**Two-unit cantilever shelf for 19-inch racks**

**Who needs it**
- Installers and IT and audio-video staff whose routers, small switches and tools have no rack ears.
- Many of their racks have only front posts to fix to.

**Goals**
- Carries 20 kg at rest, spread over the deck, from the front posts alone.
- Takes half as much again, or a 250 N sideways push at rated load, with no visible lasting bend.
- Deck sags less than 3 mm at rated load.
- Holds gear 430 mm wide, 350 mm deep and 70 mm tall within its own two units.
- Leaves the gear's front-to-back airflow open.

**Must fit**
- EIA-310 / IEC 60297 rack: panel 482.6 mm wide and at most 88.1 mm high, 450 mm opening between posts, hole columns 465.1 mm apart.
- Units of 44.45 mm, with holes 6.35, 22.23 and 38.1 mm above each unit's lower line; 9.5 mm square holes for M6 cage nuts.
- Nothing hangs into the unit below, even when loaded.
- At most 450 mm deep, for shallow cabinets.

**Use**
- Indoors, in black cabinets; no edges that cut hands or cables.
- One person fits or removes it from the front with a screwdriver, leaving neighbouring gear in place.
- At most 4 kg.

**Business**
- 20,000 a year.
- A cheap product; cost matters more than looks.
- Maker: a general metalware firm with cutting, pressing, machining, joining and finishing, and suppliers of castings, mouldings, extrusions and standard hardware.

The designer's answer:

## What two front posts must hold

The gear weighs 20 × 9.81 = 196 N. Spread over a deck about 406 mm deep, it acts 203 mm from the ears: 196 × 0.203 = 40 N m. I allow 3.5 kg for the shelf itself, 34 N at about 0.20 m, which adds 7 N m. The posts therefore hold 47 N m, or 23.5 N m a side.

The free end wants to drop. This presses the top of each ear against its post and pulls the lower screw. The 250 N sideways push comes on top.

Height is the other tight budget. Two units are 88.9 mm, and the deck, its stiffening, the sag and 70 mm of gear must all fit in them.

## Where the stiffness comes from

A flat deck on a front panel is no answer. In 1.8 mm steel, 445 mm wide, its second moment of area is 445 × 1.8³/12 = 216 mm⁴. Its end would sag 196 × 406³/(8 × 205,000 × 216) = 37 mm. It needs upright walls.

| Layout | For | Against |
|---|---|---|
| Full-width front panel, deck and gussets | Stiff front edge | Blocks the gear's air; gussets need joining |
| Tray with separate side brackets | Simple pieces | Each joint must carry 23.5 N m; more handling |
| Walls folded down | Open deck | Gear stands in the units above |
| **Walls folded up, their ends turned out as ears** | One piece, open at both ends, gear between the walls | Needs reliefs where bends meet |

I take the last. Even at the free end, where a wall is only 37.5 mm high, two walls give 2 × 1.8 × 37.5³/12 = 15,800 mm⁴, about 73 times the flat deck.

## Walls that follow the moment

The moment is greatest at the ears and falls to nothing at the free end. Each wall is 77.5 mm high over the first 76 mm, then slopes down to 37.5 mm. The slopes take 2 × (330 × 40/2) mm² off the blank, about 0.2 kg.

The weakest upright section is above the relief beside the ear, where 71.7 mm of wall remains. Its bending stress is 23,500/(1.8 × 71.7²/6) = 15 MPa. Against a yield of 200 MPa, the wall has plenty in hand in plain bending; the ear, which bends out of its plane around the screw, and the edge of the relief govern.

The body is 445.5 mm wide, 2.25 mm clear of each post before coating. Between the walls are 441.9 mm for 430 mm gear. The depth of 406.4 mm leaves about 50 mm of deck behind a 350 mm box for plugs and cables.

## Which holes to use

The deck's underside sits 10.95 mm above the lower unit line, so the lowest rack hole, at 6.35 mm, falls below it. The highest hole would leave a slot only 2.4 mm from the ear's top edge. The middle hole of each unit suits both ends, so the slots are 44.45 mm apart.

From the lower slot to the ear's top is 66 mm, so each lower screw is pulled with 23.5/0.066 = 355 N before prying. Over an M6 thread's 20 mm² that is 18 MPa.

The slots are 7 × 10.5 mm. Before coating, an M6 screw has 2.25 mm of play each way across the rack, for scatter in post spacing. The slot's inner end stays 3 mm from the ear's bend.

## Sheet thickness

With 11.5 mm of ear below the lower screw's centre, I estimate 150 MPa at the ear and 2 mm of deck sag for 1.8 mm sheet under the spread load. The deck's height leaves only 9.5 mm there. If both rise as that strip narrows, by 11.5/9.5 = 1.21, they come to 182 MPa and 2.4 mm. I reckon with these, though the ear above the screw loses nothing; both are to be tested.

DC01 can yield as low as 140 MPa. At 30 kg the ear's peaks of 1.5 × 182 = 273 MPa would be 1.95 times that, and a flat strip gives way through its whole thickness at 1.5. The coil is therefore ordered with a guaranteed yield of at least 200 MPa, which brings the ratio down to 1.37; it costs more.

| Sheet | Steel mass | Result |
|---|---|---|
| 1.5 mm | 2.8 kg | Ear stress rises by (1.8/1.5)² to about 262 MPa at rated load, past yield |
| **1.8 mm** | 3.33 kg | Not yet shown to hold: by estimate 182 MPa at the ear against a 200 MPa yield, and 2.4 mm of sag against 3 mm |
| 2.0 mm | 3.7 kg | Stiffer, but 11% more steel in every shelf |

The chosen mass is 0.236 m² × 1.8 mm × 7,850 kg/m³ = 3.33 kg. Aluminium has a third of the stiffness, so the deck would need about 2.6 mm of a dearer metal. The 4 kg limit doesn't call for it.

## Lips and the room to sag

The deck's two cross edges need stiffening. Each gets a lip turned down 7 mm below the deck, 8.8 mm over the sheet. The lip alone has 1.8 × 8.8³/12 = 102 mm⁴, against 19 mm⁴ for a 40 mm strip of flat deck. A deeper lip would raise the deck and take height from the gear.

The lips end 3.95 mm above the unit line. The shelf can hang 0.5 mm low on its screws, which leaves 3.45 mm for sag. With the deck and lips 2 mm lower there would be 1.45 mm, and 20 kg on 200 × 300 mm would sag a lip by about 1.85 mm, 0.4 mm into the unit below. At the chosen height the ear gives a little more, so I reckon with 1.85 × 1.21 = 2.2 mm, which stays 1.2 mm clear.

## Corners where three folds meet

Without reliefs the sheet would tear where a lip's bend meets a wall's. At the free end, slits about 3 mm wide separate them. At the ear end, where the load crosses into the ear, the relief is 5 mm wide and ends in a 2.5 mm radius, because a sharp corner there would concentrate the stress. The ear begins level with the deck's top face, leaving about 1.6 thicknesses between ear and lip in the blank for the die.

## Making 20,000 a year

| Piece | Material | Process |
|---|---|---|
| Shelf, 1 | DC01 cold-rolled steel, 1.8 mm, yield guaranteed at 200 MPa or more | Pierced and blanked from coil, folded, powder coated satin black |
| M6 pan head screw, 4 | Plated steel | Bought |
| M6 cage nut, 4 | Plated steel | Bought |

A laser needs no die, but it must trace over two metres of edge on every blank. At this volume a compound die pays: it cuts the 594 × 429 mm outline and the slots in one stroke, so the slots stay true to the outline. It asks for rounded corners and no narrow slits.

The press brake makes six bends in four strokes, all with a 1.5 mm inside radius:
1. Both ears and the lip between them, together, so that they lie in one plane.
2. The free-end lip.
3. One wall, then the other, on a die that fits between the lips.

Edges are brushed before coating. Coating follows forming, so the paint isn't cracked at the bends; at about 0.08 mm a side, it still leaves the slots clear for M6.

## In the rack

Clip two cage nuts into each post, slide the shelf between the posts until the ears touch, start the lower screws, then the upper, level it and tighten. The heaviest gear goes nearest the ears.

## Check against the brief

| Target | Verdict |
|---|---|
| 20 kg on front posts alone | To be tested; estimated peaks about 182 MPa, too near the 200 MPa yield to rely on, so the ear needs a detailed stress calculation before the die is made |
| 30 kg, no visible lasting bend | To be tested; peaks of about 1.5 × 182 = 273 MPa should make small spots at ears and reliefs yield. If a bend shows, the sheet must go to 2.0 mm, which lowers them to 273 × (1.8/2.0)² = 221 MPa |
| 250 N sideways at rated load | To be tested; the ears and the reliefs beside them are expected to yield locally. Their stress under both loads together has yet to be worked out, and decides whether 1.8 mm is enough |
| Deck sag under 3 mm | To be tested; estimate 2.4 mm |
| Gear 430 × 350 × 70 mm | Met: 441.9 mm between walls, 399.8 mm of flat deck, 75.7 mm above it |
| Open airflow | Met: both ends open above the deck |
| Rack fit | Met: nominally 482.6 mm over ears, 84.5 mm high (limit 88.1 mm), 445.5 mm body in the 450 mm opening, slot columns 465.1 mm apart |
| Nothing in the unit below when loaded | To be tested: estimated lip sag is 1.5 × 1.21 = 1.8 mm for a spread load and 2.2 mm for a small heavy box, in 3.45 mm of room |
| Depth up to 450 mm | Met: 406.4 mm |
| No cutting edges | To be tested after brushing and coating |
| One person, from the front | Removal met: four screws, then it draws straight out. Fitting alone to be tested, as the cage nuts go in behind the posts |
| Up to 4 kg | Met: 3.5 kg allowed, 3.33 kg of it steel |
| Cheap | Not costed; coil, die, folding and coating must be priced before release |

These weak spots are still open:
- **Small heavy boxes.** With 20 kg on 200 × 300 mm, I expect between 3 and 4 mm of deck sag. Thicker sheet or deeper lips would help, at the price of steel or gear height. The brief's 3 mm is for a spread load; the buyer has yet to say whether it covers such boxes.
- **Leaning on a lip.** I estimate that about 100 N by hand at its middle starts it yielding and that a 250 N lean would leave it bowed; both need a test. If the buyer wants the shelf to bear such a lean, the lip needs a return fold along its lower edge, which isn't in the model.
- **Earthing.** There is no bare land or stud. Sites that bond their shelves need paint-piercing washers under the screws, cage nuts that bite through any paint on the posts, and a continuity test. Should the buyer ask for bonding as standard, a land must be masked before coating.

design.py (build123d, millimetres) builds the pieces and their assembly, and ends with product, the parts list, where each made piece names the folder of its shop programs. Its other words: bodies: what moves as one, the first standing still; order: each copy with the way it comes from, and how far; stands: false if it is held, hung or bolted down; mounted: what a wall, door or bench holds; carries: the load of its use; yearly: how many are made in a year; spec: the ratings, loads, sizes and flows of such a product; tools: tool points with their payload.

FILE: design.py
"""2U cantilever shelf for a 19-inch rack: one folded blank of cold-rolled steel."""
from build123d import *


# Rack face: EIA-310, 2U, M6 screws in the middle hole of each unit
PANEL_W = 482.6
COLUMNS = 465.1
UNIT = 44.45
PANEL_H = 88
SLOT_W = 7  # the shelf hangs 0.5 low at most on its screws
SLOT_L = 10.5  # a little short, to stay off the ear's bend

# Sheet
T = 1.8  # cold-rolled, heavy enough for the ears and lips at the rated load
R = 1.5  # inside radius of all bends
RO = R + T
CORNER = 1  # corners of the blank
RELIEF = 5  # round relief in the wall's foot, where the load passes into the ear
RELIEF_R = RELIEF / 2
SLIT_ARC = 75  # degrees of the wall's bend that the slit at the free end takes: 1.6 T for the die
SLIT_L = RO + T
SLIT_R = T / 2  # corners of slits and reliefs

# Tray
BODY_W = 445.5  # passes the 450 between the posts
DEPTH = 406.4
LIP = 7  # both lips, below the deck
SAG_ROOM = 3.5  # the lips end above the panel's lower edge, so that the deck stays in its own two units, even under a small heavy box
HEIGHT = PANEL_H - SAG_ROOM
WALL_H = HEIGHT - LIP
EAR_LIP_W = 437
EAR_FOOT = T  # the ear begins at the deck's top face: 1.6 T from this lip in the blank
TIP_H = 37.5  # wall at the free end
LEVEL = 76  # level top of the wall, from the ear
RATED_KG = 20  # at rest, spread over the deck
SIDE_N = 250  # sideways push in service

# Where the flat faces end and the bends begin
DECK_X = BODY_W / 2 - RO  # the lip at the free end stops here, short of the walls' bends
DECK_Y0, DECK_Y1 = RO - DEPTH, -RO
EAR_X = BODY_W / 2 + R
SLOT_Z = [WALL_H - PANEL_H / 2 + side * UNIT / 2 for side in (-1, 1)]


def make_shelf():
    """Origin: middle of the deck's underside, in the plane of the ears' front faces. The right half is mirrored."""
    with BuildSketch() as bend:
        Circle(RO)
        Circle(R, mode=Mode.SUBTRACT)
        Rectangle(RO, RO, align=Align.MIN, mode=Mode.INTERSECT)

    with BuildPart() as shelf:
        # Deck, notched beside the lip at the ear end
        with BuildSketch() as deck:
            Polygon((0, DECK_Y0), (DECK_X, DECK_Y0), (DECK_X, DECK_Y1 - RELIEF), (EAR_LIP_W / 2, DECK_Y1 - RELIEF),
                    (EAR_LIP_W / 2, DECK_Y1), (0, DECK_Y1), align=None)
            fillet(deck.vertices().sort_by_distance((EAR_LIP_W / 2, DECK_Y1 - RELIEF))[0], SLIT_R)
        extrude(amount=T)

        # Wall: bent up, level at the ear and falling to the free end
        with BuildSketch(Plane((DECK_X, -DEPTH, RO), x_dir=(1, 0, 0), z_dir=(0, 1, 0))):
            add(bend.sketch)
        extrude(amount=DEPTH - RO - RELIEF)
        with BuildSketch(Plane.YZ.offset(BODY_W / 2)) as wall:
            Polygon((-DEPTH, RO), (DECK_Y1, RO), (DECK_Y1, WALL_H), (-LEVEL, WALL_H), (-DEPTH, TIP_H), align=None)
            fillet(wall.vertices().filter_by(lambda v: v.X <= -LEVEL and v.Y > RO), CORNER)
            with Locations((DECK_Y1 - RELIEF_R, RO)):
                Circle(RELIEF_R, mode=Mode.SUBTRACT)
        extrude(amount=-T)

        # Slit between the wall and the lip at the free end
        with BuildPart(mode=Mode.SUBTRACT) as slit:
            with BuildSketch(Plane.YZ.offset(DECK_X)):
                with Locations((-DEPTH, 0)):
                    Rectangle(SLIT_L, T, align=Align.MIN)
            revolve(axis=Axis((DECK_X, 0, RO), (0, -1, 0)), revolution_arc=SLIT_ARC)
            fillet(slit.edges().filter_by(GeomType.LINE).group_by(Axis.Y)[-1], SLIT_R)
        wall_end = shelf.edges().filter_by(GeomType.LINE).group_by(Axis.Y)[0]
        fillet(wall_end.sort_by(Axis.Z)[0], SLIT_R)

        # Ear: bent outward, with two slots
        with BuildSketch(Plane((EAR_X, DECK_Y1, EAR_FOOT), x_dir=(0, 1, 0), z_dir=(0, 0, 1))):
            add(bend.sketch)
        extrude(amount=WALL_H - EAR_FOOT)
        fillet(shelf.edges().filter_by(Axis.X).sort_by_distance((BODY_W / 2, DECK_Y1, EAR_FOOT))[0], SLIT_R)
        with BuildSketch(Plane.XZ) as ear:
            with Locations((EAR_X, EAR_FOOT)):
                Rectangle(PANEL_W / 2 - EAR_X, WALL_H - EAR_FOOT, align=Align.MIN)
            fillet(ear.vertices().group_by(Axis.X)[-1], CORNER)
            with Locations([(COLUMNS / 2, z) for z in SLOT_Z]):
                SlotOverall(SLOT_L, SLOT_W, mode=Mode.SUBTRACT)
        extrude(amount=T)

        # Lips: bent down at both ends
        for y, out, half in ((DECK_Y0, -1, DECK_X), (DECK_Y1, 1, EAR_LIP_W / 2)):
            with BuildSketch(Plane((0, y, -R), x_dir=(0, 0, 1), z_dir=(-out, 0, 0))):
                add(bend.sketch)
            extrude(amount=half, dir=(1, 0, 0))
            with BuildSketch(Plane.XZ.offset(-y - out * R)) as lip:
                with Locations((0, -LIP)):
                    Rectangle(half, LIP - R, align=Align.MIN)
                fillet(lip.vertices().sort_by_distance((half, -LIP))[0], CORNER)
            extrude(amount=T, dir=(0, out, 0))

        mirror(about=Plane.YZ)
    return shelf.part


if __name__ == "__main__":
    assembly = Compound(children=[
        Location((0, 0, LIP)) * make_shelf(),  # Shelf-1
    ])

product = {
    "name": "2U cantilever rack shelf",
    "yearly": 20000,
    "pieces": {"Shelf": {"folder": "shelf", "material": "steel DC01", "finish": "black paint"}},  # coil with a guaranteed yield of at least 200 MPa; satin powder coat
    "bodies": {"shelf": ["Shelf-1"]},
    "order": [{"put": ["Shelf-1"]}],
    "stands": False,
    "mounted": ["Shelf-1"],  # by its ears alone, with four M6 screws and cage nuts that are not drawn
    "carries": [{"on": ["Shelf-1"], "newtons": round(RATED_KG * 9.81)}, {"on": ["Shelf-1"], "newtons": SIDE_N, "way": [1, 0, 0]}],
    "spec": {
        "size": [PANEL_W, DEPTH, HEIGHT],
        "grams": 3500,
        "rated_kg": RATED_KG,
        "mates": [["Shelf-1", "rack 19 2U"]],
        "swap": {"pull": [0, 1, 0], "grip": "Shelf-1", "tools": True},  # the four rack screws come out first
    },
}
